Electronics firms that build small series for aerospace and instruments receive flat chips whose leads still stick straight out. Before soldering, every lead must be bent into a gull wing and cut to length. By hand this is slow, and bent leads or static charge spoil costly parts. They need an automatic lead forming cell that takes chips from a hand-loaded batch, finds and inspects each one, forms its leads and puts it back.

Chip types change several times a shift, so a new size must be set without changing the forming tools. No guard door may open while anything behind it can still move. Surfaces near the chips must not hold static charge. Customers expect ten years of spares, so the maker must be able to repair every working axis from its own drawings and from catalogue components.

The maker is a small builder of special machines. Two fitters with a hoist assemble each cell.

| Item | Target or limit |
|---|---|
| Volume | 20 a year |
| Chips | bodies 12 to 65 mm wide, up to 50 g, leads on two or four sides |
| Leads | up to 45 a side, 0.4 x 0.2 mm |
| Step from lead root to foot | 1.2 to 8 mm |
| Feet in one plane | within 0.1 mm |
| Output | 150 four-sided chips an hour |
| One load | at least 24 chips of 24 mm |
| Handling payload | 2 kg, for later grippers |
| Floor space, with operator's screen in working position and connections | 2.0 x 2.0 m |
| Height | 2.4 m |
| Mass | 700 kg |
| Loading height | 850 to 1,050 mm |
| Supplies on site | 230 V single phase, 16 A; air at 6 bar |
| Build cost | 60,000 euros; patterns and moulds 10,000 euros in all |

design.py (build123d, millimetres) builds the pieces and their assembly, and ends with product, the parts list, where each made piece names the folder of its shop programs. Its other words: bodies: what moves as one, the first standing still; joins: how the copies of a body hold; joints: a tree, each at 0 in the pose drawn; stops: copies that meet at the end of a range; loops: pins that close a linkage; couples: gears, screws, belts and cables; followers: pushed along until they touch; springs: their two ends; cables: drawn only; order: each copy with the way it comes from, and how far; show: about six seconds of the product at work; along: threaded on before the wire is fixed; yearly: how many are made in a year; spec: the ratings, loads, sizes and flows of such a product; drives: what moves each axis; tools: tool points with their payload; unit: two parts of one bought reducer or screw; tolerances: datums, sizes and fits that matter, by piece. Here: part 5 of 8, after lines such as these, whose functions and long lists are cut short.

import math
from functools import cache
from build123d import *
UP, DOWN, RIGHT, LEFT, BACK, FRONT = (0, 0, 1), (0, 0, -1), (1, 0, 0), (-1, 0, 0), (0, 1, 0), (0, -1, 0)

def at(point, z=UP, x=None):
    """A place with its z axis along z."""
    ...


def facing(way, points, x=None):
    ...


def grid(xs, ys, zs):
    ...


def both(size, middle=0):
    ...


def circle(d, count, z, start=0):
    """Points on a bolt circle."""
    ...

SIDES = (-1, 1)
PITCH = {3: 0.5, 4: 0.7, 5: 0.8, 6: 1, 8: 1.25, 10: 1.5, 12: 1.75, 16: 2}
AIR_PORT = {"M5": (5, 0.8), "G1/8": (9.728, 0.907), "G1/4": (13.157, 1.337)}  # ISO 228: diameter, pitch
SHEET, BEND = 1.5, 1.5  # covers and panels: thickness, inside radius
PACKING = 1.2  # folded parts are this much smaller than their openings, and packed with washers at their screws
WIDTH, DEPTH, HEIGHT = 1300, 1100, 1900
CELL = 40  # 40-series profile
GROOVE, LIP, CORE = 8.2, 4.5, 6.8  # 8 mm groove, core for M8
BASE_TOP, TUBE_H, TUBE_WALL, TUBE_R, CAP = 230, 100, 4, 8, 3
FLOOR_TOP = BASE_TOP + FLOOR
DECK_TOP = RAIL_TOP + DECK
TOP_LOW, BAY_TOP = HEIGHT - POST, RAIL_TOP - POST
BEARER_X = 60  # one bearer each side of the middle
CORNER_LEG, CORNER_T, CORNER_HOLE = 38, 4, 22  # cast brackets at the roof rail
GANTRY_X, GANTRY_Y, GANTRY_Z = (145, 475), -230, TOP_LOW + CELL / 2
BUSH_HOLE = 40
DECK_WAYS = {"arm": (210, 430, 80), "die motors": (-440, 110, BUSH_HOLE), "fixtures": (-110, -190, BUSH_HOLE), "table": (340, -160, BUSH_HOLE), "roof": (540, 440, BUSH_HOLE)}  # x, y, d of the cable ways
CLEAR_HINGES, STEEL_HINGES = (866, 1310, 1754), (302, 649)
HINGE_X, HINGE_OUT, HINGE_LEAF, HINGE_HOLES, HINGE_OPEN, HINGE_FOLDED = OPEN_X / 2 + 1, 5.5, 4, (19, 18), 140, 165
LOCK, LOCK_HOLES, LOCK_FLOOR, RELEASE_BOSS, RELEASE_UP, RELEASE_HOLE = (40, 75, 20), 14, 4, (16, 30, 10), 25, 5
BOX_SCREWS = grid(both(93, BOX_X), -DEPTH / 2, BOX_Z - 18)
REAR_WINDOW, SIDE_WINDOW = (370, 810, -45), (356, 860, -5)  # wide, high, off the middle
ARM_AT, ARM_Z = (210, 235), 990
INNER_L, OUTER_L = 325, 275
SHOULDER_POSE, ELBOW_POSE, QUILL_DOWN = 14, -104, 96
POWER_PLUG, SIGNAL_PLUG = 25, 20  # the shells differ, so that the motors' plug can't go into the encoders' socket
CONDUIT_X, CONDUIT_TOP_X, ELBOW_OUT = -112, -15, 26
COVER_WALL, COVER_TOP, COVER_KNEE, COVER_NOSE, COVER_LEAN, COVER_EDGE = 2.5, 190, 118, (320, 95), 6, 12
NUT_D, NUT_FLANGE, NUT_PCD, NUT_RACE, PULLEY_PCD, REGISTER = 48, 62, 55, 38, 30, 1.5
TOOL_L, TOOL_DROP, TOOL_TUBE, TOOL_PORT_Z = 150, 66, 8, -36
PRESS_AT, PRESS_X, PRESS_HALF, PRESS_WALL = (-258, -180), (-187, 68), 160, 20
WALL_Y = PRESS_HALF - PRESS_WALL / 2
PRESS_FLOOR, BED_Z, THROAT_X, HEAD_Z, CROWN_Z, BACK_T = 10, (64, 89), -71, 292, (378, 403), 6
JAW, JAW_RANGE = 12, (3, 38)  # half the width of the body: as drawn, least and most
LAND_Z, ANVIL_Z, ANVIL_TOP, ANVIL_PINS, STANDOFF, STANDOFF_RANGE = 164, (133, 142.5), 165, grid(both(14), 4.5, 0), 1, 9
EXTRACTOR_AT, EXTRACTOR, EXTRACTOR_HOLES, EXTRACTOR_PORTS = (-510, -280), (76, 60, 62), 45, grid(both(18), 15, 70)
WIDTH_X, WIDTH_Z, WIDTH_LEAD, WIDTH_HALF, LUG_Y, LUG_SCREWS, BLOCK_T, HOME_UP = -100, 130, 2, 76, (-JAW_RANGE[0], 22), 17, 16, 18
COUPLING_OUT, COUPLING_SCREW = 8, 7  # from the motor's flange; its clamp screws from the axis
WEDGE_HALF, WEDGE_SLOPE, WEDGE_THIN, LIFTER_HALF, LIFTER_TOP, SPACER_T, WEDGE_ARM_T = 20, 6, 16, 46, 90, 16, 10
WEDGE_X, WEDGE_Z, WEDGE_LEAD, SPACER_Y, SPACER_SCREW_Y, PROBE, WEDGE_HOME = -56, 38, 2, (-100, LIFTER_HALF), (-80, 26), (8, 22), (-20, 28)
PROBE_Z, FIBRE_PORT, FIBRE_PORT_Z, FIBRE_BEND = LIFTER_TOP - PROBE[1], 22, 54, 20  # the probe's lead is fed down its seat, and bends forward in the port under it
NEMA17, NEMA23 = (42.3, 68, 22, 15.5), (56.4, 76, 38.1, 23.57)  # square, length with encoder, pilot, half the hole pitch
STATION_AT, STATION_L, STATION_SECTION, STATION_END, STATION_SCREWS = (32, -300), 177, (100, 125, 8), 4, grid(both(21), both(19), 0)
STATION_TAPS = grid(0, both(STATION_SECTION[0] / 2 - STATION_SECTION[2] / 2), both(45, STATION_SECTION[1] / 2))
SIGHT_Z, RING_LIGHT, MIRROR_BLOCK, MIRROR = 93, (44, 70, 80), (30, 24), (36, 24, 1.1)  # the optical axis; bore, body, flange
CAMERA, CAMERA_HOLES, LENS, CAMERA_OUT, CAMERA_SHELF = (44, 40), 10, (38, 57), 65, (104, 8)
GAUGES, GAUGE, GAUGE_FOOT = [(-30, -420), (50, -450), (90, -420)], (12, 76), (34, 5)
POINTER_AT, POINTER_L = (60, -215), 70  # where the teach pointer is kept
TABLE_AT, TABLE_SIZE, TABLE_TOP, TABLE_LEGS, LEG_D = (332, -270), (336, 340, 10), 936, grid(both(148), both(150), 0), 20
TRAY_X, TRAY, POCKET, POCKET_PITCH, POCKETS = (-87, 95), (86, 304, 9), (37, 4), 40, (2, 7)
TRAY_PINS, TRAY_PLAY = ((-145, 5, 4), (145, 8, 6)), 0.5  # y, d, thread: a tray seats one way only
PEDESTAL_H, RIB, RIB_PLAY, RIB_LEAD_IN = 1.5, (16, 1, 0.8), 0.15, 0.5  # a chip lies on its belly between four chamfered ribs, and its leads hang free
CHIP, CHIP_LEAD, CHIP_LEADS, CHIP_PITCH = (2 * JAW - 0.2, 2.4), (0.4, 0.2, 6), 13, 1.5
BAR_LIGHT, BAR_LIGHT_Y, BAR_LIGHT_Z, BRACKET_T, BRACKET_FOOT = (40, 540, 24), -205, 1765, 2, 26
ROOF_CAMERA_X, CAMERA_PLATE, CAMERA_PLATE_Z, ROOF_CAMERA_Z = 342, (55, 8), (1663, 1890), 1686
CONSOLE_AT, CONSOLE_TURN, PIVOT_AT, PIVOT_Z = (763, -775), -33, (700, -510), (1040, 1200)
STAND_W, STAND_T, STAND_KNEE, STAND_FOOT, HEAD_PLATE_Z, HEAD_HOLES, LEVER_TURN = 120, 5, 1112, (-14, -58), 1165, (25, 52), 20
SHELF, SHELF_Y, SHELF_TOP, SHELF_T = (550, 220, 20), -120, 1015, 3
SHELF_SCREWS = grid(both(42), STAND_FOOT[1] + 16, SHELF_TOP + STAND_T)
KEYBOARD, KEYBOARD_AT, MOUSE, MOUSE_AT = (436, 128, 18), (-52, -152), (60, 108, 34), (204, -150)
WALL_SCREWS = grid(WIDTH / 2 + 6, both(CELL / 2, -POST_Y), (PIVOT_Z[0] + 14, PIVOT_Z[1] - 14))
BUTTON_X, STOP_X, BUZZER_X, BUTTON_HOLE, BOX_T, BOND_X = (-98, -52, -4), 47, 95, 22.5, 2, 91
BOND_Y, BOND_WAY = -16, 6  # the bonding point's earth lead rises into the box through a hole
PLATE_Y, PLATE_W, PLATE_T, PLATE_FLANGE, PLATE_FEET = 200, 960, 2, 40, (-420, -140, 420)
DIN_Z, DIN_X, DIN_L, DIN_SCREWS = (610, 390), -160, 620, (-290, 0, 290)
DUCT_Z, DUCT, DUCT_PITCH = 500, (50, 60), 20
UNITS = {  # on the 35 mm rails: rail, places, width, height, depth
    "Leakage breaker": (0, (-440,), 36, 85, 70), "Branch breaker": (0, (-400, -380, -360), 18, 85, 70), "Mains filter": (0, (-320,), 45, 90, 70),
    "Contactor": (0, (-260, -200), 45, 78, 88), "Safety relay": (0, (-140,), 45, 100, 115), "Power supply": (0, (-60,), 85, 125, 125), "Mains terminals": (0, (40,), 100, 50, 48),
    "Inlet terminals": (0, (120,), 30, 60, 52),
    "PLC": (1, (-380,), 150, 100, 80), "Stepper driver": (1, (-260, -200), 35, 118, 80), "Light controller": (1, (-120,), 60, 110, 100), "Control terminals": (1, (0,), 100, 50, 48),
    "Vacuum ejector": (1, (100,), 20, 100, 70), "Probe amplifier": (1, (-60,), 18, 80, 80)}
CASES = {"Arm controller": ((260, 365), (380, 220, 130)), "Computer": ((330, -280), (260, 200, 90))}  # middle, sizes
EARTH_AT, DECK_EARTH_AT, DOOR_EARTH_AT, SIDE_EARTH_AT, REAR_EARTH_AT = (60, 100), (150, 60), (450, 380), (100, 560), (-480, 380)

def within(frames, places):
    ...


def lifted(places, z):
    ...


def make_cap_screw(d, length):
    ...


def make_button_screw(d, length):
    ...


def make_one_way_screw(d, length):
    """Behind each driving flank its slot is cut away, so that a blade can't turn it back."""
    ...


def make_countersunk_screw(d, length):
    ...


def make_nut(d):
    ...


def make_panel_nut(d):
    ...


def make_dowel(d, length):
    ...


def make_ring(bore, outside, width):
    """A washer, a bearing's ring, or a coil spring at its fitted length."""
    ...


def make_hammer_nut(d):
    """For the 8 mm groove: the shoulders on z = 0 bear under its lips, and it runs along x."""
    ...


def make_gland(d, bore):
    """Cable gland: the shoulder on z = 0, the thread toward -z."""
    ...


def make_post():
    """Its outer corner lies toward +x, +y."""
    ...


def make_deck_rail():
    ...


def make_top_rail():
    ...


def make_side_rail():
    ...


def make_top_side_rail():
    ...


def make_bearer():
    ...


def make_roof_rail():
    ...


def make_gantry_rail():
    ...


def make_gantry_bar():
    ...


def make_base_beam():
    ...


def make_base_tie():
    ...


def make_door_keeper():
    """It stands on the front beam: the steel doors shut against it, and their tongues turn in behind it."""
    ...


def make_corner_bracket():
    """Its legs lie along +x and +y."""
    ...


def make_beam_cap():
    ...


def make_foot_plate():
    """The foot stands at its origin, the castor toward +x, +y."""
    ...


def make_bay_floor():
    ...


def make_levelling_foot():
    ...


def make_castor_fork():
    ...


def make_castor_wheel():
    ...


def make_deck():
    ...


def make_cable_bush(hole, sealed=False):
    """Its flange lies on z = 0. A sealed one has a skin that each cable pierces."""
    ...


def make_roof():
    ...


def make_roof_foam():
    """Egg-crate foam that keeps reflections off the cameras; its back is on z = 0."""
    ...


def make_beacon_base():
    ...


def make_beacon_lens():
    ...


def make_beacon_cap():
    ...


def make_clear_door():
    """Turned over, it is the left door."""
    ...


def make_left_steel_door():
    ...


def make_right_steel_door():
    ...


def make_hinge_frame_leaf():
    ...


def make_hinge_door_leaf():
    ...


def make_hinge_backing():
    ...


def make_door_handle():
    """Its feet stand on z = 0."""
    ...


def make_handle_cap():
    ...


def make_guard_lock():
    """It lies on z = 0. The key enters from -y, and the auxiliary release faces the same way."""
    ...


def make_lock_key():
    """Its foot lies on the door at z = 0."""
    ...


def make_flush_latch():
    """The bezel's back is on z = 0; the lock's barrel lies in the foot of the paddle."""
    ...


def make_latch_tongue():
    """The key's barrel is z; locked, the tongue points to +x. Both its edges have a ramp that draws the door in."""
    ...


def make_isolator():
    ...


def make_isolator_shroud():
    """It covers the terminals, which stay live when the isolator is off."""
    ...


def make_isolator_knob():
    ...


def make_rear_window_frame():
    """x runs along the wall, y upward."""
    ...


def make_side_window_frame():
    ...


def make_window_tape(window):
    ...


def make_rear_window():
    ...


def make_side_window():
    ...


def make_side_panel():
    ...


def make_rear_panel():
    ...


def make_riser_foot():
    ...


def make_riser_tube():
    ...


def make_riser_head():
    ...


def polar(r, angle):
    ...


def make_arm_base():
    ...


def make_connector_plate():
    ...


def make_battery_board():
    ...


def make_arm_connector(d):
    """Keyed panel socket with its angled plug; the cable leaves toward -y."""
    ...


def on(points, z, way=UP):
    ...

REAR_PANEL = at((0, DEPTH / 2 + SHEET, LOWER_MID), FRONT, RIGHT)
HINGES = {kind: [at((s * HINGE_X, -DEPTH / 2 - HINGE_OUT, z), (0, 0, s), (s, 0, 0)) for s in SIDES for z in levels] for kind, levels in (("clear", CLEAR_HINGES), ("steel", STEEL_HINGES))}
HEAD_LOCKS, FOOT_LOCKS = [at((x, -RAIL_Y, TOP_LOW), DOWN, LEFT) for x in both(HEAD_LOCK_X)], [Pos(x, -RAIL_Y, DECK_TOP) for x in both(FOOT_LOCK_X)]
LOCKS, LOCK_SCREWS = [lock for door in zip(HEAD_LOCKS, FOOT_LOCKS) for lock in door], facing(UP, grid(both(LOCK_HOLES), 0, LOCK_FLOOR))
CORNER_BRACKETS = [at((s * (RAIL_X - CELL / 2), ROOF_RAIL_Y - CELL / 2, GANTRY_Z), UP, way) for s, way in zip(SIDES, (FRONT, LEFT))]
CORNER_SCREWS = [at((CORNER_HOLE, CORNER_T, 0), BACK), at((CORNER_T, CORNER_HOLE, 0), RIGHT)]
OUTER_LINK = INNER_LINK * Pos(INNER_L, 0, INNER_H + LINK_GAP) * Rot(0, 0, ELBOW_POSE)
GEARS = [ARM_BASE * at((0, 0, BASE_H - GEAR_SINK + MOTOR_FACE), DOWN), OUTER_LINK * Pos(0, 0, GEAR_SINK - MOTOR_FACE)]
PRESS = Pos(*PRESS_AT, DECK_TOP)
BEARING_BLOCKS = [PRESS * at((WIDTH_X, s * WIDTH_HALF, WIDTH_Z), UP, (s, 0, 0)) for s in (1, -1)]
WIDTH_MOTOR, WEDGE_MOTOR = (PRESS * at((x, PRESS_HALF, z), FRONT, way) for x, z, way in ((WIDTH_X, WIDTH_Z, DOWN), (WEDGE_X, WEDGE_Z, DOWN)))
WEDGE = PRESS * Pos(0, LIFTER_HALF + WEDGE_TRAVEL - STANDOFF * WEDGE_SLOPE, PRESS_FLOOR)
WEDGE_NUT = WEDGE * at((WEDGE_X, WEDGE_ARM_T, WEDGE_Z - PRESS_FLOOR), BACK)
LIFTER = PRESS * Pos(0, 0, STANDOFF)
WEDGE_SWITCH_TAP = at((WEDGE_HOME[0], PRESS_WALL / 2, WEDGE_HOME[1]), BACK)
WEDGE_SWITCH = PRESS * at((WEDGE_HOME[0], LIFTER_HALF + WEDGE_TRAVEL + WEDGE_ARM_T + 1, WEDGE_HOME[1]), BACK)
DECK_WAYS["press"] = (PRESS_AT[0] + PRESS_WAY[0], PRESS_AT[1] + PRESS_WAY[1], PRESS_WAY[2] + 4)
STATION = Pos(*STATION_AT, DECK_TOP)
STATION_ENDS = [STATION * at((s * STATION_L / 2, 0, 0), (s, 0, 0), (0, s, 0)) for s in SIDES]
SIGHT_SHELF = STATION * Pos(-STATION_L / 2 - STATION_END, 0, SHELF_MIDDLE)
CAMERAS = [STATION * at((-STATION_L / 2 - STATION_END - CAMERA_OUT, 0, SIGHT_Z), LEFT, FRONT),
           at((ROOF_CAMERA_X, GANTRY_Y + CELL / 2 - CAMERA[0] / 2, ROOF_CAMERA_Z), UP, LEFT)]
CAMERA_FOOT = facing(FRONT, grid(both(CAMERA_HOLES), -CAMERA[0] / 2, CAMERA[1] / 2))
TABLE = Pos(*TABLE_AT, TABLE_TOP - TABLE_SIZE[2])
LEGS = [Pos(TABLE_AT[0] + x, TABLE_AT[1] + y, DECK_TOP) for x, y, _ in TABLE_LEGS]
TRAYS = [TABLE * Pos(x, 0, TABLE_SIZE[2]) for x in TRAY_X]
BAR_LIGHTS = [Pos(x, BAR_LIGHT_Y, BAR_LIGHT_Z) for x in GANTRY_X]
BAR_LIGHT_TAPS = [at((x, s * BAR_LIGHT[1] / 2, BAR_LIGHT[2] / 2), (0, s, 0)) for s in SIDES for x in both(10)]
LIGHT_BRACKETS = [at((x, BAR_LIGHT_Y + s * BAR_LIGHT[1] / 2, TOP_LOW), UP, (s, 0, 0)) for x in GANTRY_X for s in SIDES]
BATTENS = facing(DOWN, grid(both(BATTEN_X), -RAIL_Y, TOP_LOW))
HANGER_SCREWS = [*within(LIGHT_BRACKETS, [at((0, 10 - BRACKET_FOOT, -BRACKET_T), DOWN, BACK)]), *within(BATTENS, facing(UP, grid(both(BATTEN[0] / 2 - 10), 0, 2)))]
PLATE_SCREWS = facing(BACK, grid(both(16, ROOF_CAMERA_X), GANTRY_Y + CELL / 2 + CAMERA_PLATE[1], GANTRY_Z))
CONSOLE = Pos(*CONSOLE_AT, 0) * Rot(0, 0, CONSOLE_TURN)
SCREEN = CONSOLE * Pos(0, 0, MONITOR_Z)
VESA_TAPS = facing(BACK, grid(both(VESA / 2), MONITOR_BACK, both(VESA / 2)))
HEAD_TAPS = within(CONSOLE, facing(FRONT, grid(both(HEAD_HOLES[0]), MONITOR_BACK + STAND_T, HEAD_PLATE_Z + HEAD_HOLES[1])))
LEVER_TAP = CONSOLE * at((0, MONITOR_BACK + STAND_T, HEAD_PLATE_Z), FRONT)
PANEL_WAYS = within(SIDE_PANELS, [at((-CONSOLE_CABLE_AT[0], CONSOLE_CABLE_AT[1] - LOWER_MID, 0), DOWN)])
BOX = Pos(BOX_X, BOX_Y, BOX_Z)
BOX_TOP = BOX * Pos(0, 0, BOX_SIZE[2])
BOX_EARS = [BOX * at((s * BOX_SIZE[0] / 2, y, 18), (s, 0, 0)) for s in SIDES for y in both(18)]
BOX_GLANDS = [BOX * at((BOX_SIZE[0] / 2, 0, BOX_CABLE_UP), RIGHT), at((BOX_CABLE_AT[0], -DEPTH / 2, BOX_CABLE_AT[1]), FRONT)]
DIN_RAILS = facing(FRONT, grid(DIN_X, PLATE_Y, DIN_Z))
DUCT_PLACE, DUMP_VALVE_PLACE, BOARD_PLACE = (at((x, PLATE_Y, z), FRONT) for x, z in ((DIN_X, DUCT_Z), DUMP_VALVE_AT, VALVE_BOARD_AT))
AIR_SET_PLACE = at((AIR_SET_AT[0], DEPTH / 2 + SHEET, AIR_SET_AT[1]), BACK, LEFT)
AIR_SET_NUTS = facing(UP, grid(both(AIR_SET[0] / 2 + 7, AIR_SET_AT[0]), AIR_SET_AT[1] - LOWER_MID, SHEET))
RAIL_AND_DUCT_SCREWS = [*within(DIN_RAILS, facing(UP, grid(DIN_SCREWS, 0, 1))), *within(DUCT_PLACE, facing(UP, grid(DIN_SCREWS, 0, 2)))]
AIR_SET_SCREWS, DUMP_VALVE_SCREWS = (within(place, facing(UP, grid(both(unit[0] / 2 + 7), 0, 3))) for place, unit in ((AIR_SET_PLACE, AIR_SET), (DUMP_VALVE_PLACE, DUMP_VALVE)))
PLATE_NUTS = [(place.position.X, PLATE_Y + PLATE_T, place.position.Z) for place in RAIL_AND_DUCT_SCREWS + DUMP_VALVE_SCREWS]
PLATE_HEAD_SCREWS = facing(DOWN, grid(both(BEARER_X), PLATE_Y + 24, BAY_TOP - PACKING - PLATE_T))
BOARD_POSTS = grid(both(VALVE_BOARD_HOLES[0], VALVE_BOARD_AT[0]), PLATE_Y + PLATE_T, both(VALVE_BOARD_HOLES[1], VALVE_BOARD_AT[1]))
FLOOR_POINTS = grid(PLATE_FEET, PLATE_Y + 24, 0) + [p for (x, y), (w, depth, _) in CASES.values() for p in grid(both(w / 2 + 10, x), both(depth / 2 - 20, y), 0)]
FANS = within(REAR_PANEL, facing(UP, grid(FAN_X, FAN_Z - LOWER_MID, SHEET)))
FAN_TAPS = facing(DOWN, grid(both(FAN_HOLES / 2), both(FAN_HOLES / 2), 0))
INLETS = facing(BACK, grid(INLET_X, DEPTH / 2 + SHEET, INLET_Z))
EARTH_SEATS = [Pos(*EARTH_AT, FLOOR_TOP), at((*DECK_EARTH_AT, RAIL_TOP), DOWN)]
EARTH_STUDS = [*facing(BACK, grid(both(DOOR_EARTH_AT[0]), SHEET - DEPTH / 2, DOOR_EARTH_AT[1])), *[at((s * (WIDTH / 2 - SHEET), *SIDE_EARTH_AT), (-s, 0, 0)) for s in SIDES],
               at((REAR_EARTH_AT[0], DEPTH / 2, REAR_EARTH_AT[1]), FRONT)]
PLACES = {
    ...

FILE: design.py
    "Home switch nut": [BEARING_BLOCKS[1] * at((0, BLOCK_T, HOME_UP), BACK), PRESS * Pos(0, WALL_Y, 0) * WEDGE_SWITCH_TAP],
    "Wedge switch": [WEDGE_SWITCH],
    "Width coupling": [WIDTH_MOTOR * Pos(0, 0, COUPLING_OUT)],
    "Width motor stator": [WIDTH_MOTOR],
    "Width motor rotor": [WIDTH_MOTOR],
    "Width motor screw": within(WIDTH_MOTOR, facing(DOWN, grid(both(NEMA23[3]), both(NEMA23[3]), -5))),
    "Standoff motor stator": [WEDGE_MOTOR],
    "Standoff motor rotor": [WEDGE_MOTOR],
    "Standoff motor screw": within(WEDGE_MOTOR, facing(UP, grid(both(NEMA17[3]), both(NEMA17[3]), PRESS_WALL - 8))),
    "Screw bush": [PRESS * at((WEDGE_X, -PRESS_HALF, WEDGE_Z), FRONT)],
    "Wedge": [WEDGE],
    "Wedge arm": [WEDGE],
    "Wedge arm screw": within(WEDGE, facing(BACK, grid(both(10), WEDGE_ARM_T - 5.5, WEDGE_Z - PRESS_FLOOR - 6))),
    "Wedge nut": [WEDGE_NUT],
    "Wedge nut screw": within(WEDGE_NUT, facing(UP, circle(16, 4, 3.5))),
    "Lifter": [LIFTER],
    "Standoff probe": [LIFTER * Pos(0, 0, LIFTER_TOP)],
    "Probe set screw": [LIFTER * at((PROBE[0] / 2 + 12, 0, PROBE_Z + PROBE[1] / 2), RIGHT)],
    "Station housing": [STATION],
    "Station screw": within(STATION, on(STATION_SCREWS, STATION_SECTION[2])),
    "Station camera end": STATION_ENDS[:1],
    "Station lid": STATION_ENDS[1:],
    "Station end screw": within(STATION_ENDS, facing(UP, [(y, z, STATION_END) for _, y, z in STATION_TAPS])),
    "Camera shelf": [SIGHT_SHELF],
    "Camera shelf screw": within(SIGHT_SHELF, facing(RIGHT, grid(STATION_END, both(14), 0))),
    "Mirror block": [STATION * Pos(0, 0, STATION_SECTION[2])],
    "Mirror block screw": within(STATION, facing(DOWN, grid(both(8), 0, 4.4))),
    "Mirror": [STATION * Pos(-1, 0, SIGHT_Z - MIRROR[2] * math.sqrt(2)) * Rot(0, -45, 0)],
    "Ring light": [STATION * Pos(0, 0, STATION_SECTION[1])],
    "Ring light screw": within(STATION, facing(UP, circle(RING_LIGHT[2] + 6, 2, STATION_SECTION[1] + 2))),
    "Camera": CAMERAS,
    "Camera lens": CAMERAS,
    "Camera screw": lifted(within(CAMERAS, CAMERA_FOOT), CAMERA_SHELF[1]),
    "Gauge post": on(GAUGES, DECK_TOP + GAUGE_FOOT[1]),
    "Gauge foot": on(GAUGES, DECK_TOP),
    "Teach pointer": [Pos(*POINTER_AT, DECK_TOP)],
    "Deck stud": on(GAUGES, DECK_TOP + 15) + lifted(LEGS, 14),
    "Tray table": [TABLE],
    "Table leg": LEGS,
    "Table screw": within(TABLE, on(TABLE_LEGS, TABLE_SIZE[2])),
    **{name: within(TRAYS, [Pos(0, y, 0)]) for name, (y, _, _) in zip(("Tray pin", "Tray key pin"), TRAY_PINS)},
    "Chip tray": TRAYS,
    "Chip": within(TRAYS[0], facing(UP, grid(both(POCKET_PITCH / 2), [POCKET_PITCH * k for k in (-1, 0, 1)], TRAY[2] - POCKET[1] + PEDESTAL_H))),
    "Tray switch": within(TRAYS, [at((0, 0, -1), DOWN)]),
    "Tray switch nut": within(TRAYS, [at((0, 0, -TABLE_SIZE[2]), DOWN)]),
    "Scrap bin": [Pos(-508, -440, DECK_TOP)],
    "Bar light": BAR_LIGHTS,
    "Light bracket": LIGHT_BRACKETS,
    "Bar light screw": lifted(within(BAR_LIGHTS, BAR_LIGHT_TAPS), BRACKET_T),
    "Batten": BATTENS,
    "Hanger screw": HANGER_SCREWS + within(CORNER_BRACKETS, CORNER_SCREWS) + within(HEAD_LOCKS, LOCK_SCREWS),
    "Hanger nut": lifted(HANGER_SCREWS, -2 - LIP) + lifted(PLATE_SCREWS, -CAMERA_PLATE[1] - LIP) + lifted(within(CORNER_BRACKETS, CORNER_SCREWS), -CORNER_T - LIP)
        + lifted(within(HEAD_LOCKS, LOCK_SCREWS), -LOCK_FLOOR - LIP),
    "Camera plate": [at((ROOF_CAMERA_X, GANTRY_Y + CELL / 2, 0), BACK, LEFT)],
    "Camera plate screw": PLATE_SCREWS,
    "Console wall plate": [Pos(*PIVOT_AT, 0)],
    "Console wall screw": facing(RIGHT, WALL_SCREWS),
    "Console wall nut": lifted(facing(RIGHT, WALL_SCREWS, UP), -6 - LIP),
    "Console arm": [Pos(0, 0, 0)],
    "Console stand": [CONSOLE],
    "Console head screw": lifted(HEAD_TAPS, STAND_T),
    "Clamping lever": [LEVER_TAP * Pos(0, 0, STAND_T) * Rot(0, 0, LEVER_TURN)],
    "Monitor": [SCREEN],
    "Monitor screen": [SCREEN],
    "Monitor screw": lifted(within(SCREEN, VESA_TAPS), STAND_T),
    "Keyboard shelf": [CONSOLE * Pos(0, SHELF_Y, SHELF_TOP)],
    "Shelf screw": within(CONSOLE, facing(UP, SHELF_SCREWS)),
    "Shelf nut": within(CONSOLE, on(SHELF_SCREWS, SHELF_TOP - SHELF_T, DOWN)),
    "Keyboard": [CONSOLE * Pos(*KEYBOARD_AT, SHELF_TOP)],
    "Mouse": [CONSOLE * Pos(*MOUSE_AT, SHELF_TOP)],
    "Blanking plug": PANEL_WAYS[:1],
    "Console gland": PANEL_WAYS[1:],
    "Side panel nut": within(PANEL_WAYS, [at((0, 0, -SHEET), DOWN)]),
    "Button box": [BOX_TOP * at((0, 0, 0), DOWN)],
    "Button box bracket": [BOX],
    "Button box screw": BOX_EARS,
    "Button box nut": [ear * at((0, 0, -BOX_T - SHEET), DOWN) for ear in BOX_EARS],
    "Bracket screw": facing(BACK, [(x, y + SHEET, z) for x, y, z in BOX_SCREWS]),
    "Bracket nut": facing(FRONT, [(x, y - BOX_T, z) for x, y, z in BOX_SCREWS]),
    "Push button": [BOX_TOP * Pos(x, 0, 0) for x in BUTTON_X],
    **{name: [BOX_TOP * Pos(x, 0, 0)] for name, x in zip(("Start cap", "Reset cap", "Pause cap", "Stop guard", "Stop mushroom", "Buzzer"), (*BUTTON_X, STOP_X, STOP_X, BUZZER_X))},
    "Button nut": [BOX_TOP * at((x, 0, -SHEET), DOWN) for x in (*BUTTON_X, STOP_X, BUZZER_X)],
    "Bonding point": [BOX * Pos(BOND_X, BOND_Y, 0)],
    "Bonding point screw": within(BOX, facing(UP, grid(both(22, BOND_X), BOND_Y, BOX_T))),
    "Box gland": BOX_GLANDS,
    "Box gland nut": [place * at((0, 0, -t), DOWN) for place, t in zip(BOX_GLANDS, (BOX_T, SHEET))],
    "Mounting plate": [Pos(0, PLATE_Y, 0)],
    "Floor screw": on(FLOOR_POINTS, FLOOR_TOP + 2),
    "Floor nut": on(FLOOR_POINTS + [EARTH_AT], BASE_TOP, DOWN),
    "Earth tag": EARTH_SEATS,
    "Earth washer": lifted(EARTH_SEATS, 1) + lifted(EARTH_STUDS, 2),
    "Earth screw": lifted(EARTH_SEATS, 1.6),
    "Earth stud": EARTH_STUDS,
    "Earth stud tag": lifted(EARTH_STUDS, 1),
    "Earth stud nut": lifted(EARTH_STUDS, 2.6),
    "Plate head screw": PLATE_HEAD_SCREWS,
    "Plate head nut": facing(DOWN, grid(both(BEARER_X), PLATE_Y + 24, BAY_TOP + LIP), BACK),
    "DIN rail": DIN_RAILS,
    "Wire duct": [DUCT_PLACE],
    "Air set": [AIR_SET_PLACE],
    "Plate screw": RAIL_AND_DUCT_SCREWS,
    "Air set screw": AIR_SET_SCREWS + DUMP_VALVE_SCREWS,
    "Dump valve": [DUMP_VALVE_PLACE],
    "Plate nut": facing(BACK, PLATE_NUTS) + within(REAR_PANEL, AIR_SET_NUTS),
    **{name: facing(FRONT, grid(xs, PLATE_Y, DIN_Z[row])) for name, (row, xs, *_) in UNITS.items()},
    "Valve board": [BOARD_PLACE * Pos(0, 0, 8 - PLATE_T)],
    "Valve board standoff": facing(FRONT, BOARD_POSTS),
    "Valve board screw": lifted(facing(FRONT, BOARD_POSTS), 9.6),
    **{name: [Pos(*middle, FLOOR_TOP)] for name, (middle, _) in CASES.items()},
    "Fan": FANS,
    "Fan screw": lifted(within(FANS, FAN_TAPS), SHEET),
    "Inlet gland": INLETS,
    "Inlet gland nut": within(INLETS, [at((0, 0, -SHEET), DOWN)]),
}


def copies(*names):
    """The copies of pieces. (name, k, n) takes the k-th of n equal shares."""
    found = []
    for name in names:
        if isinstance(name, str) and name not in PLACES:
            found.append(name)
            continue
        name, k, n = (name, 0, 1) if isinstance(name, str) else name
        share = len(PLACES[name]) // n
        found += [f"{name}-{i + 1}" for i in range(k * share, (k + 1) * share)]
    return found


def place_of(copy):
    name, _, number = copy.rpartition("-")
    return PLACES[name][int(number) - 1]


def point(place, x=0, y=0, z=0):
    return [round(v, 3) for v in (place * Pos(x, y, z)).position]


def heading(place, way=UP):
    return [round(v, 5) + 0.0 for v in (place * Pos(*way)).position - place.position]


def put(way, travel, *names):
    return {"put": copies(*names), "from": list(way), "travel": travel}


def first(*names):
    return {"put": copies(*names)}


def along_axis(travel, *names):
    """Screws, nuts and fittings go in along their own axes: one step for each piece and direction."""
    steps = {}
    for copy in copies(*names):
        steps.setdefault((copy.rpartition("-")[0], tuple(heading(place_of(copy)))), []).append(copy)
    return [{"put": group, "from": list(way), "travel": travel} for (_, way), group in steps.items()]


def quarter_turned(*names):
    """Hammer nuts drop into their groove and turn."""
    return [{"put": [copy], "turn": {"at": point(place_of(copy)), "axis": heading(place_of(copy)), "angle": 90}, "from": heading(place_of(copy)), "travel": 11} for copy in copies(*names)]


def built_aside(name, way, travel, *steps):
    return [{"group": name, "steps": list(steps)}, {"put": ["@" + name], "from": list(way), "travel": travel}]


def joined(how, name, other):
    """Each copy of one piece is joined to its share of the other's copies."""
    ones, others = copies(name), copies(other)
    return [[one, others[k * len(others) // len(ones)], how] for k, one in enumerate(ones)]


def made(folder, material, finish, **more):
    return {"folder": folder, "material": material, "finish": finish, **more}


def bought(name, finish=None, material=None, grams=None, threads=None, **more):
    words = {"finish": finish, "material": material, "grams": grams, "threads": threads}
    return {"bought": name, **{k: v for k, v in words.items() if v}, **more}


def female(d, places, depth, pitch=None):
    return [{"male": False, "d": d, "pitch": pitch or PITCH[d], "from": point(p), "to": point(p, z=-depth)} for p in places]


def male(d, z, pitch=None):
    return [{"male": True, "d": d, "pitch": pitch or PITCH[d], "from": [0, 0, z[0]], "to": [0, 0, z[1]]}]


def hammer_nut(d):
    return bought(f"hammer nut for profile 40, slot 8, M{d}, steel", "zinc steel", "mild steel", 4.6, female(d, [Pos(0, 0, 2.2)], 7.2))


def panel_nut(d):
    return bought(f"panel nut M{d} x 1.5", "nickel", "brass", round(0.4 * d), female(d, [Pos(0, 0, 4)], 4, 1.5))


def gland(d):
    return bought(f"cable gland M{d} x 1.5, nylon", "black plastic", "PA6", round(d * d / 35), male(d, (0, -9), 1.5))


def air_fitting(port, tube):
    m, pitch = AIR_PORT[port]
    return bought(f"push-in air fitting {port}, {tube} mm tube", "nickel", "brass", 2 * tube, male(m, (0, -0.7 * m), pitch))


def air_ports(port, places):
    return female(AIR_PORT[port][0], places, 10, AIR_PORT[port][1])


DYED = "#17191c anodised"
PAINT, ANODISED, WHITE, BLACK, BLACKENED = "#c3c4b5 paint", "#bfc1bb anodised", "#eef0f0 paint", "#17191c paint", "blackened steel"


def rail_with_screws(name, k, way, travel):
    """The screws are started in the rail's ends; their heads slide into the grooves."""
    count = len(PLACES[name])
    return built_aside(f"{name} {k + 1}".lower(), way, travel, first((name, k, count)), *along_axis(22, (name + " screw", k, count)))


def from_inside(*names):
    """Screws in the flanges of the side panels are reached from the room inside."""
    return [{"put": [copy], "path": [[16 * v for v in heading(place_of(copy))], [-math.copysign(65, point(place_of(copy))[0]), 0, 0]]} for copy in copies(*names)]


def from_the_front(*names):
    """The side windows' screws are brought in through the open front, above the press and the arm."""
    steps = from_inside(*names)
    for step in steps:
        step["path"] += [[0, 0, 1600 - point(place_of(step["put"][0]))[2]], [0, -DEPTH, 0]]
    return steps


def packed(start):
    """Four packing washers slide in edgewise from outside each side wall."""
    return [put(way, 30, *copies("Packing washer")[start + 4 * k:start + 4 * k + 4]) for k, way in enumerate((LEFT, RIGHT))]


def hung(kind, k):
    """A door's hinges and their screws."""
    leaves = copies((f"{kind} door hinge leaf", k, 2))
    start = 1 + (2 * len(CLEAR_HINGES) if kind == "Steel" else 0) + k * len(leaves)
    steps = [put(FRONT, 20, leaf, f"Hinge frame leaf-{start + i}") for i, leaf in enumerate(leaves)]
    return [*steps, *along_axis(10, (f"{kind} door backing", k, 2)), *along_axis(25, (f"{kind} door screw", k, 2))]


def hinge_fixings(name, kind):
    """The screws or nuts that hold one kind of door to the posts."""
    found, clear = copies(name), 2 * len(HINGES["clear"])
    return found[:clear] if kind == "clear" else found[clear:]


def door_joint(kind, side, opens=HINGE_OPEN, **more):
    name = f"{'left' if side < 0 else 'right'} {kind} door"
    return {"name": name, "type": "hinge", "on": "frame", "moves": name, "at": [side * HINGE_X, -DEPTH / 2 - HINGE_OUT, (CLEAR_HINGES if kind == "clear" else STEEL_HINGES)[0]],
            "axis": [0, 0, side], "range": [0, opens], **more}


STEEL, SHEET_STEEL, PROFILE, ALUMINIUM = "mild steel S235", "steel DC01", "aluminium 6063-T6", "aluminium 6061-T6"
HINGE, CASTOR = "aluminium profile hinge 60 x 60", "swivel castor, top plate 77 x 67, 75 x 26 nylon, 200 kg"
HANDLE = "tubular bar handle 28 x 720, M6 at 600, with end caps"
GUARD_LOCK = "solenoid guard lock with its key, 500 N, locked without power, 15 N catch when unlocked, auxiliary release at the front, 2 NC monitoring contacts, 24 V 5 W"
LATCH = "flush paddle latch 64 x 107 with a keyed quarter-turn lock, grip 40"
TOWER, MAIN_SWITCH = "stack light 48 mm, three tiers, 24 V 3 W", "main isolator switch 25 A 2-pole, red and yellow, padlockable, with terminal shroud"


def gear_unit(k, joint):
    """The two halves of a gear unit are built on the bench: motor with wave generator, and housing with splines and bearing."""
    share, way = lambda name: (name, k, 2), heading(GEARS[k])
    back = [-v for v in way]
    motor = [first(share("Motor flange")), put(way, 5, share("Motor O-ring")), put(way, 30, share("Joint motor stator"), share("Joint motor rotor"), share("Joint motor encoder")), *along_axis(90, share("Joint motor screw")),
             {"put": copies(share("Shaft key")), "path": [[4 * v for v in heading(GEARS[k], BACK)], [20 * v for v in back]]}, put(back, 20, f"{joint} wave generator"),
             put(back, 10, share("Generator washer")), *along_axis(15, share("Generator screw, thread lock")), put(back, 20, share("Flange O-ring"))]
    gear = [first(share("Gear housing")), put(back, 10, share("Bearing O-ring")), put(back, 10, share("Crossed roller outer ring"), share("Crossed roller inner ring")),
            put(back, 15, share("Output hub")), put(way, 45, f"{joint} flexspline"), *along_axis(50, share("Flexspline screw, thread lock")),
            put(way, 20, f"{joint} circular spline"), *along_axis(25, share("Circular spline screw, thread lock"))]
    return [*built_aside(f"{joint} motor".lower(), back, 110, *motor), *built_aside(f"{joint} gear".lower(), back, 30, *gear), *along_axis(60, share("Gear unit screw"))]


def turning(name, on, moves, place, **more):
    return {"name": name, "type": "hinge", "on": on, "moves": moves, "at": point(place), "axis": list(UP), **more}


def wound(name):
    return {"put": copies(name), "in_place": "wound"}  # an endless belt is slipped over its pulleys as they go in


CAST = "aluminium A356"
JOINT_MOTOR = "AC servo motor 200 W, 0.64 N m, 6000 rpm, 60 mm flange, with shaft seal and absolute encoder"
LIFT_SERVO = "AC servo motor 100 W, 0.32 N m, 5000 rpm, 40 mm flange, shaft with a flat, with absolute encoder and 24 V holding brake 0.35 N m"
ROLL_SERVO = "AC servo motor 100 W, 0.32 N m, 5000 rpm, 40 mm flange, shaft with a flat, with absolute encoder"
SHOULDER_GEAR, ELBOW_GEAR = "strain wave reducer, cup component set 20, 80 to 1, 34 N m", "strain wave reducer, cup component set 20, 50 to 1, 25 N m"
ROLLER_BEARING = "sealed crossed roller bearing with drilled rings, bore 55, outside 120, 15 wide, 29.5 kN static"
SPLINE_SET = "ball screw spline 20 x 20, hollow, 360 long, both nuts in angular contact flange bearings"
CUP = "vacuum suction cup 10 mm, flat, conductive nitrile, M5 male, 2.6 N"
NUT_THREADS = lambda inside: female(3, facing(DOWN, circle(PULLEY_PCD, 4, -inside)), 9)


def sliding(name, on, place, axis, span, **more):
    return {"name": name, "type": "slide", "on": on, "moves": name, "at": point(place), "axis": list(axis), "range": list(span), **more}


def railed(level):
    """Each rail comes with its two carriages on it."""
    way, first_carriage = (DOWN, 5) if level else (UP, 1)
    steps = [put(way, 15, ("Die rail dowel", level, 2))]
    steps += [put(way, 15, f"Die rail-{2 * level + 1 + k}", f"Die carriage-{first_carriage + k}", f"Die carriage-{first_carriage + 3 - k}") for k in range(2)]
    rearward = lambda copy: point(place_of(copy))[1] > PRESS_AT[1] - 1
    for side in SIDES:  # the carriages are slid to one end while the other is screwed down
        screws = [copy for copy in copies(("Die rail screw", level, 2)) if rearward(copy) == (side > 0)]
        steps.append({**put(way, 20, *screws), "aside": {copy: [0, -side * (70 if rearward(copy) == (side > 0) else 28), 0] for copy in copies(("Die carriage", level, 2))}})
    return steps


def backed(level):
    return along_axis(20, ("Backing bar", level, 2), ("Die screw", 1 + level, 3))


def lower_half(k):
    share = lambda name, n=2: (name, k, n)
    return [*built_aside(f"lower slide {k + 1}", UP, 20, first(share("Lower slide")), put(UP, 50, share("Anvil bush")), put(UP, 25, share("Driver pin")), *along_axis(12, share("Driver set screw, thread lock")), put(UP, 12, share("Cutter dowel", 4))),
            *along_axis(60, share("Carriage screw", 4)),
            *built_aside(f"anvil {k + 1}", UP, 70, first(share("Forming anvil")), put(DOWN, 10, share("Anvil pin"))),
            put(UP, 25, share("Bottom cutter")), put(UP, 15, share("Scrap fence")), *along_axis(25, share("Die screw", 6))]


def upper_half(k):
    share = lambda name, n=2: (name, k, n)
    return [*built_aside(f"upper slide {k + 1}", DOWN, 20, first(share("Upper slide")), put(DOWN, 60, share("Driver bush"), share("Tool bush")), put(DOWN, 12, ("Cutter dowel", 2 + k, 4))),
            *along_axis(50, ("Carriage screw", 2 + k, 4)), put(DOWN, 65, share("Pad spring"), share("Former spring")),
            *built_aside(f"pad {k + 1}", DOWN, 50, first(share("Pressure pad")), put(UP, 10, share("Pad pin"))),
            *built_aside(f"former {k + 1}", DOWN, 50, first(share("Top former")), put(UP, 10, share("Former pin"))),
            put(DOWN, 20, share("Top cutter")), *along_axis(20, share("Cutter screw"))]


def coil_springs(name, spring, body):
    found = []
    for k, copy in enumerate(copies(name)):
        side = JAWS[2 * k // len(PLACES[name])]
        found.append({"copy": copy, "from": [f"{side} {body}", point(place_of(copy))], "to": [f"{side} upper slide", point(place_of(copy), z=spring[4])]})
    return found


JAWS, JAW_SPAN = ("rear", "front"), [limit - JAW for limit in JAW_RANGE]
PRESS_PAINT, TOOL_STEEL, C45 = "#4b4f54 paint", "tool steel O1", "steel C45"
AIR_CYLINDER = "compact air cylinder 125 x 55, double acting, cushioned, adjustable stroke by a through rod, 6.7 kN at 6 bar"
FLOATING_JOINT = "floating joint for a cylinder rod, flanged, M16, 1 mm offset and 3 degrees, 11 kN"
GUIDE_UNIT = "die set ball guide, preloaded: hardened pillar 20 x 280 with M8 in its foot, collared recirculating ball bush 32 x 80, 1400 N"
DRIVER_UNIT = "recirculating linear ball bush 12 x 21 x 57, long, 657 N, preloaded on its matched hardened shaft 12 x 155"
TOOL_GUIDE = "miniature die guide, matched to 0.006 play: hardened lapped pin 6 x {} in a hardened self-lubricating bush 9 x 25"
M8_SWITCH = "inductive proximity switch M8 x 1, {} long, PNP, 24 V, 2 mm on steel and aluminium alike, with plug"
DIE_RAIL = "profile rail miniature 12 with two long carriages, 190 long, 3.72 kN each"
WIDTH_SCREW = "twin ball screw 10 x 2, left and right hand, with two nuts, their tapped flanges inward, 2.4 kN"
WIDTH_STEPPER = "closed-loop stepper motor NEMA 23, 56 x 56, 1.2 N m, 24 V 2.8 A, with encoder"
WEDGE_STEPPER = "closed-loop lead screw stepper motor NEMA 17, 0.55 N m, 24 V 1.7 A, Tr8 x 2, 320 long, with encoder and nut"


ROOF_FITTINGS = [
    *quarter_turned("Hanger nut"), put(DOWN, 10, "Light bracket", "Batten"), put(DOWN, 40, "Corner bracket"), *[step for k in range(3) for step in along_axis(15, ("Hanger screw", k, 4))],
    put(DOWN, 30, "Bar light"), *along_axis(12, "Bar light screw"),
    *built_aside("roof camera", DOWN, 100, first("Camera plate"), put(FRONT, 10, "Camera-2"), put(DOWN, 10, "Camera lens-2"), *along_axis(15, ("Camera screw", 1, 2))),
    *along_axis(20, "Camera plate screw")]


CONSOLE_ARM = "wall-mount monitor arm, gas spring, 4 to 12 kg, with friction swivel and tilt clamp"
SCREEN_UNIT, BUTTON = "LCD monitor 21.5 inch, VESA 100, 12 V 22 W", "illuminated push button 22 mm, 1 NO, 24 V"
STOP_BUTTON, BUZZER = "emergency stop button 22 mm, 2 NC, twist release, with yellow guard", "panel buzzer 22 mm with red lamp, 24 V"
CONSOLE_ASIDE = {"after": {"console": 90}}
BUTTON_BOX_STEPS = [
    *built_aside("button box", FRONT, 20,
        first("Button box bracket"), put(FRONT, 8, "Bracket nut"), put(DOWN, 10, "Bonding point"), *along_axis(12, "Bonding point screw", "Box gland-1", "Box gland nut-1"),
        *built_aside("buttons", UP, 40, first("Button box"), *along_axis(5, "Button box nut"),
            *[put(UP, 50, *unit) for unit in (("Push button-1", "Start cap"), ("Push button-2", "Reset cap"), ("Push button-3", "Pause cap"), ("Stop guard", "Stop mushroom"), ("Buzzer",))],
            *along_axis(60, "Button nut")),
        *along_axis(12, "Button box screw")),
    *along_axis(15, "Bracket screw", "Box gland-2", "Box gland nut-2")]


def earthed(k):
    """A stud is welded to the bare sheet and masked while it is coated; the earth wire's tag goes on it."""
    return along_axis(15, f"Earth stud-{k + 1}", f"Earth stud tag-{k + 1}", STUD_WASHERS[k], f"Earth stud nut-{k + 1}")


EARTH_TAG = bought("ring terminal M5, 2.5 mm2, for the earth wire", "tin", "copper", 0.5)
STUD_WASHERS = copies("Earth washer")[len(EARTH_SEATS):]


def fixed(body, place, *points):
    """Corners of a cable that lie on a body."""
    return [(body, (place * Pos(*p)).position) for p in points]


def lead(d, finish, *corners):
    """A cable through corners, each rounded to four diameters; a bare point lies on the frame."""
    corners = [c if isinstance(c[0], str) else ("frame", Vector(c)) for c in corners]
    ways = [(b - a).normalized() for (_, a), (_, b) in zip(corners, corners[1:])]
    spans = [(b - a).length for (_, a), (_, b) in zip(corners, corners[1:])]
    through = [(*corners[0], ways[0])]
    for k, (body, corner) in enumerate(corners[1:-1]):
        back = 4 * d * math.tan(math.radians(ways[k].get_angle(ways[k + 1]) / 2))
        back = min(back, spans[k] * (0.49 if k else 0.95), spans[k + 1] * (0.49 if k + 2 < len(spans) else 0.95))
        through += [(body, corner - ways[k] * back, ways[k]), (body, corner + ways[k + 1] * back, ways[k + 1])] if back > 0.01 else [(body, corner, ways[k])]
    return draped(d, finish, *through, (*corners[-1], ways[-1]))


def draped(d, finish, *through):
    """A cable that hangs free between points with their directions."""
    return {"d": d, "finish": finish, "through": [[body, [round(v, 2) for v in p], [round(v, 4) + 0.0 for v in Vector(way).normalized()]] for body, p, way in through]}


def spliced(one, other):
    """The first cable runs on freely into the second."""
    return {**one, "through": one["through"] + other["through"]}


def terminal(copy, side, along=0, out=30):
    """The point on the top (1) or bottom (-1) of a unit on the rails."""
    return tuple(point(place_of(copy), along, side * UNITS[copy.rpartition("-")[0]][3] / 2, out))


def link(one, other, out, finishes=("#24418a plastic", "#c9d6ee plastic")):
    """A pair of wires from unit to unit, in the duct between the rails."""
    wires = []
    for side, finish in zip(SIDES, finishes):
        a, b = (terminal(copy, 1 if point(place_of(copy))[2] < DUCT_Z else -1, 3 * side, out) for copy in (one, other))
        wires.append(lead(3, finish, a, b) if a[0] == b[0] else lead(3, finish, a, (*a[:2], DUCT_Z + 3 * side), (*b[:2], DUCT_Z + 3 * side), b))
    return wires


def landing(copy, x, along=0, out=30):
    """Field cables run past x above the upper rail or below the lower one, and end on the unit."""
    side = 1 if point(place_of(copy))[2] > DUCT_Z else -1
    end, z = terminal(copy, side, along, out), (BAY_TOP - 20, FLOOR_TOP + 50)[side < 0]
    return [(x, end[1], z), (*end[:2], z), end]


def down(way, copy, dx=0, dy=0, along=0, out=30):
    """Through a hole in the deck to a unit."""
    x, y = DECK_WAYS[way][0] + dx, DECK_WAYS[way][1] + dy
    ends = landing(copy, x, along, out)
    return [(x, y, ends[0][2]), *ends]

def from_roof(copy, dx, dy, z, along=0):
    x, y, _ = DECK_WAYS["roof"]
    return [(x + dx, y + dy, z), *down("roof", copy, dx, dy, along)]


def to_controller(d, finish, copy, x, y, z, along=0, out=30):
    """From a unit, round the end of the mounting plate, into the right face of the arm's controller."""
    (middle, _), (w, _, _) = CASES["Arm controller"]
    start = landing(copy, x, along, out)[::-1]
    level = start[-1][2]
    return lead(d, finish, *start, (x, y, level), *([(x, y, z)] if z else []), (middle + w / 2, y, z or level))


def door_loop(x, y, z):
    """A cable's slack hangs between the right door and the bay's right wall."""
    return [*fixed(RIGHT_DOOR, Pos(), (HINGE_X - 120 + x, y, z), (HINGE_X - 120 + x, y, LOOP_Z)), (HINGE_X - 30 + x, y + 50, LOOP_Z), (HINGE_X - 30 + x, y + 50, BAY_TOP - 20)]


def from_extractor(d, finish, x, dx, dy, *rest):
    """From the extractor's back, under the press's bed, and down through the deck."""
    (way_x, way_y, _), z = DECK_WAYS["press"], DECK_TOP + 44
    return lead(d, finish, (x, EXTRACTOR_AT[1] + EXTRACTOR[1], z), (x, way_y + dy, z), (way_x + dx, way_y + dy, z), (way_x + dx, way_y + dy, rest[0][2]), *map(tuple, rest))


def motor_leads(body, place, size, length, top, start):
    """Power to the stator and signals to the encoder's socket, from the end of the harness."""
    side = size / 2 + 17
    return [lead(4, colour, *start, *fixed(body, place, (0, side, z + rise), (0, side, z), (0, size / 2 + reach, z)))
            for colour, z, reach, rise in ((ORANGE, length - 12, 0, top - length + 45), (GREEN, top + 7, 5, 26))]


RUBBER, YELLOW, GREY, ORANGE, GREEN, BLUE, EARTH = "black rubber", "#f2c431 plastic", "#7d8286 plastic", "#e07a1f plastic", "#2f8f4e plastic", "#2f9fd8 plastic", "#9bc53d plastic"
HARNESS = fixed("outer link", OUTER_LINK, (CONDUIT_TOP_X, 0, COVER_TOP - 10), (CONDUIT_TOP_X, 0, COVER_TOP - 40))
RIGHT_DOOR, LOOP_Z, AIR_OUT = "right steel door", 400, 38
BOX_LEAD = [*fixed(RIGHT_DOOR, BOX_GLANDS[0], (0, 0, -14), (0, 0, 40)), *fixed(RIGHT_DOOR, BOX_GLANDS[1], (0, 0, 66), (0, 0, -80))]


def reaching(target, way):
    """The arm's joints that bring the cup over target, with the tool pointing along way."""
    dx, dy = (target[k] - ARM_AT[k] - polar(TOOL_L, way)[k] for k in range(2))
    elbow = -math.acos((dx * dx + dy * dy - INNER_L ** 2 - OUTER_L ** 2) / (2 * INNER_L * OUTER_L))
    shoulder = math.atan2(dy, dx) - math.atan2(OUTER_L * math.sin(elbow), INNER_L + OUTER_L * math.cos(elbow))
    roll = (way - math.degrees(shoulder + elbow) + 180) % 360 - 180
    return {"shoulder": round(math.degrees(shoulder) + 90 - SHOULDER_POSE, 2), "elbow": round(math.degrees(elbow) - ELBOW_POSE, 2), "roll": round(roll, 2)}


def lift_for(z):
    return round(z - point(place_of("Suction cup-1"), z=9)[2], 2)


PICK, DIE_TOP, CARRY = point(place_of("Chip-6"), z=CHIP[1] + 0.2), DECK_TOP + ANVIL_TOP + STANDOFF, 60


if __name__ == "__main__":
    assembly = Compound(children=[
        *[place * make_base_beam() for place in PLACES["Base beam"]],  # Base beam
        *[place * make_base_tie() for place in PLACES["Base tie"]],  # Base tie
        *[place * make_beam_cap() for place in PLACES["Beam cap"]],  # Beam cap
        *[place * make_foot_plate() for place in PLACES["Foot plate"]],  # Foot plate
        *[place * make_bay_floor() for place in PLACES["Bay floor"]],  # Bay floor
        *[place * make_door_keeper() for place in PLACES["Door keeper"]],  # Door keeper
        *[place * make_levelling_foot() for place in PLACES["Levelling foot"]],  # Levelling foot
        *[place * make_nut(16) for place in PLACES["Foot lock nut"]],  # Foot lock nut
        *[place * make_castor_fork() for place in PLACES["Castor fork"]],  # Castor fork
        *[place * make_castor_wheel() for place in PLACES["Castor wheel"]],  # Castor wheel
        *[place * make_button_screw(8, 20) for place in PLACES["Castor screw"]],  # Castor screw
        *[place * make_post() for place in PLACES["Post"]],  # Post
        *[place * make_cap_screw(8, 25) for place in PLACES["Post screw"]],  # Post screw
        *[place * make_deck_rail() for place in PLACES["Deck rail"]],  # Deck rail
        *[place * make_button_screw(8, 20) for place in PLACES["Deck rail screw"]],  # Deck rail screw
        *[place * make_side_rail() for place in PLACES["Side rail"]],  # Side rail
        *[place * make_button_screw(8, 20) for place in PLACES["Side rail screw"]],  # Side rail screw
        *[place * make_bearer() for place in PLACES["Bearer"]],  # Bearer
        *[place * make_button_screw(8, 20) for place in PLACES["Bearer screw"]],  # Bearer screw
        *[place * make_top_rail() for place in PLACES["Top rail"]],  # Top rail
        *[place * make_button_screw(8, 20) for place in PLACES["Top rail screw"]],  # Top rail screw
        *[place * make_top_side_rail() for place in PLACES["Top side rail"]],  # Top side rail
        *[place * make_button_screw(8, 20) for place in PLACES["Top side rail screw"]],  # Top side rail screw
        *[place * make_roof_rail() for place in PLACES["Roof rail"]],  # Roof rail
        *[place * make_button_screw(8, 20) for place in PLACES["Roof rail screw"]],  # Roof rail screw
        *[place * make_gantry_rail() for place in PLACES["Gantry rail"]],  # Gantry rail
        *[place * make_button_screw(8, 20) for place in PLACES["Gantry rail screw"]],  # Gantry rail screw
        *[place * make_gantry_bar() for place in PLACES["Gantry bar"]],  # Gantry bar
        *[place * make_button_screw(8, 20) for place in PLACES["Gantry bar screw"]],  # Gantry bar screw
        *[place * make_corner_bracket() for place in PLACES["Corner bracket"]],  # Corner bracket
        *[place * make_deck() for place in PLACES["Deck"]],  # Deck
        *[place * make_countersunk_screw(6, 20) for place in PLACES["Deck screw"]],  # Deck screw
        *[place * make_hammer_nut(6) for place in PLACES["Deck nut"]],  # Deck nut
        *[place * make_cable_bush(DECK_WAYS["arm"][2], True) for place in PLACES["Arm cable bush"]],  # Arm cable bush
        *[place * make_cable_bush(BUSH_HOLE, True) for place in PLACES["Cable bush"]],  # Cable bush
        *[place * make_roof() for place in PLACES["Roof"]],  # Roof
        *[place * make_button_screw(5, 12) for place in PLACES["Roof screw"]],  # Roof screw
        *[place * make_hammer_nut(5) for place in PLACES["Roof nut"]],  # Roof nut
        *[place * make_roof_foam() for place in PLACES["Roof foam"]],  # Roof foam
        *[place * make_beacon_base() for place in PLACES["Beacon base"]],  # Beacon base
        *[place * make_beacon_lens() for place in PLACES["Beacon green lens"]],  # Beacon green lens
        *[place * make_beacon_lens() for place in PLACES["Beacon amber lens"]],  # Beacon amber lens
        *[place * make_beacon_lens() for place in PLACES["Beacon red lens"]],  # Beacon red lens
        *[place * make_beacon_cap() for place in PLACES["Beacon cap"]],  # Beacon cap
        *[place * make_panel_nut(20) for place in PLACES["Beacon nut"]],  # Beacon nut
        *[place * make_rear_window_frame() for place in PLACES["Rear window frame"]],  # Rear window frame
        *[place * make_side_window_frame() for place in PLACES["Side window frame"]],  # Side window frame
        *[place * make_window_tape(REAR_WINDOW) for place in PLACES["Rear window tape"]],  # Rear window tape
        *[place * make_window_tape(SIDE_WINDOW) for place in PLACES["Side window tape"]],  # Side window tape
        *[place * make_rear_window() for place in PLACES["Rear window"]],  # Rear window
        *[place * make_side_window() for place in PLACES["Side window"]],  # Side window
        *[place * make_button_screw(5, 12) for place in PLACES["Window sill screw"]],  # Window sill screw
        *[place * make_button_screw(5, 12) for place in PLACES["Window head screw"]],  # Window head screw
        *[place * make_button_screw(5, 12) for place in PLACES["Rear window screw"]],  # Rear window screw
        *[place * make_ring(5.3, 15, PACKING) for place in PLACES["Packing washer"]],  # Packing washer
        *[place * make_hammer_nut(5) for place in PLACES["Window nut"]],  # Window nut
        *[place * make_side_panel() for place in PLACES["Side panel"]],  # Side panel
        *[place * make_rear_panel() for place in PLACES["Rear panel"]],  # Rear panel
        *[place * make_button_screw(5, 12) for place in PLACES["Panel screw"]],  # Panel screw
        *[place * make_button_screw(5, 12) for place in PLACES["Rear panel screw"]],  # Rear panel screw
        *[place * make_hammer_nut(5) for place in PLACES["Panel nut"]],  # Panel nut
        *[place * make_clear_door() for place in PLACES["Clear door"]],  # Clear door
        *[place * make_left_steel_door() for place in PLACES["Left steel door"]],  # Left steel door
        *[place * make_right_steel_door() for place in PLACES["Right steel door"]],  # Right steel door
        *[place * make_hinge_frame_leaf() for place in PLACES["Hinge frame leaf"]],  # Hinge frame leaf
        *[place * make_hinge_door_leaf() for place in PLACES["Clear door hinge leaf"]],  # Clear door hinge leaf
        *[place * make_hinge_door_leaf() for place in PLACES["Steel door hinge leaf"]],  # Steel door hinge leaf
        *[place * make_button_screw(5, 12) for place in PLACES["Hinge screw"]],  # Hinge screw
        *[place * make_hammer_nut(5) for place in PLACES["Hinge nut"]],  # Hinge nut
        *[place * make_button_screw(5, 20) for place in PLACES["Clear door screw"]],  # Clear door screw
        *[place * make_button_screw(5, 12) for place in PLACES["Steel door screw"]],  # Steel door screw
        *[place * make_hinge_backing() for place in PLACES["Clear door backing"]],  # Clear door backing
        *[place * make_hinge_backing() for place in PLACES["Steel door backing"]],  # Steel door backing
        *[place * make_door_handle() for place in PLACES["Door handle"]],  # Door handle
        *[place * make_handle_cap() for place in PLACES["Handle cap"]],  # Handle cap
        *[place * make_ring(6.4, 18, 1.6) for place in PLACES["Handle washer"]],  # Handle washer
        *[place * make_button_screw(6, 20) for place in PLACES["Handle screw"]],  # Handle screw
        *[place * make_guard_lock() for place in PLACES["Guard lock"]],  # Guard lock
        *[place * make_lock_key() for place in PLACES["Lock key"]],  # Lock key
        *[place * make_one_way_screw(4, 12) for place in PLACES["Lock key screw"]],  # Lock key screw
        *[place * make_flush_latch() for place in PLACES["Flush latch"]],  # Flush latch
        *[place * make_latch_tongue() for place in PLACES["Latch tongue"]],  # Latch tongue
        *[place * make_button_screw(4, 6) for place in PLACES["Latch screw"]],  # Latch screw
        *[place * make_isolator() for place in PLACES["Isolator"]],  # Isolator
        *[place * make_isolator_knob() for place in PLACES["Isolator knob"]],  # Isolator knob
        *[place * make_panel_nut(40) for place in PLACES["Isolator nut"]],  # Isolator nut
        *[place * make_isolator_shroud() for place in PLACES["Isolator shroud"]],  # Isolator shroud
        *[place * make_riser_foot() for place in PLACES["Riser foot"]],  # Riser foot
        *[place * make_riser_tube() for place in PLACES["Riser tube"]],  # Riser tube
        *[place * make_riser_head() for place in PLACES["Riser head"]],  # Riser head
        *[place * make_ring(10.5, 20, 2) for place in PLACES["Riser washer"]],  # Riser washer
        *[place * make_cap_screw(10, 30) for place in PLACES["Riser screw"]],  # Riser screw
        *[place * make_dowel(6, 20) for place in PLACES["Arm dowel"]],  # Arm dowel
        *[place * make_arm_base() for place in PLACES["Arm base"]],  # Arm base
        *[place * make_cap_screw(8, 30) for place in PLACES["Arm base screw"]],  # Arm base screw
        *[place * make_connector_plate() for place in PLACES["Connector plate"]],  # Connector plate
        *[place * make_button_screw(4, 8) for place in PLACES["Connector plate screw"]],  # Connector plate screw
        *[place * make_arm_connector(POWER_PLUG) for place in PLACES["Arm power connector"]],  # Arm power connector
        *[place * make_panel_nut(POWER_PLUG) for place in PLACES["Arm power connector nut"]],  # Arm power connector nut
        *[place * make_arm_connector(SIGNAL_PLUG) for place in PLACES["Arm signal connector"]],  # Arm signal connector
        *[place * make_panel_nut(SIGNAL_PLUG) for place in PLACES["Arm signal connector nut"]],  # Arm signal connector nut
        *[place * make_gland(12, 6.5) for place in PLACES["Air gland"]],  # Air gland
        *[place * make_panel_nut(12) for place in PLACES["Air gland nut"]],  # Air gland nut
        *[place * make_ring(3, 4.2, 8) for place in PLACES["Battery board standoff"]],  # Battery board standoff
        *[place * make_battery_board() for place in PLACES["Battery board"]],  # Battery board
        *[place * make_cap_screw(3, 6) for place in PLACES["Battery board screw"]],  # Battery board screw
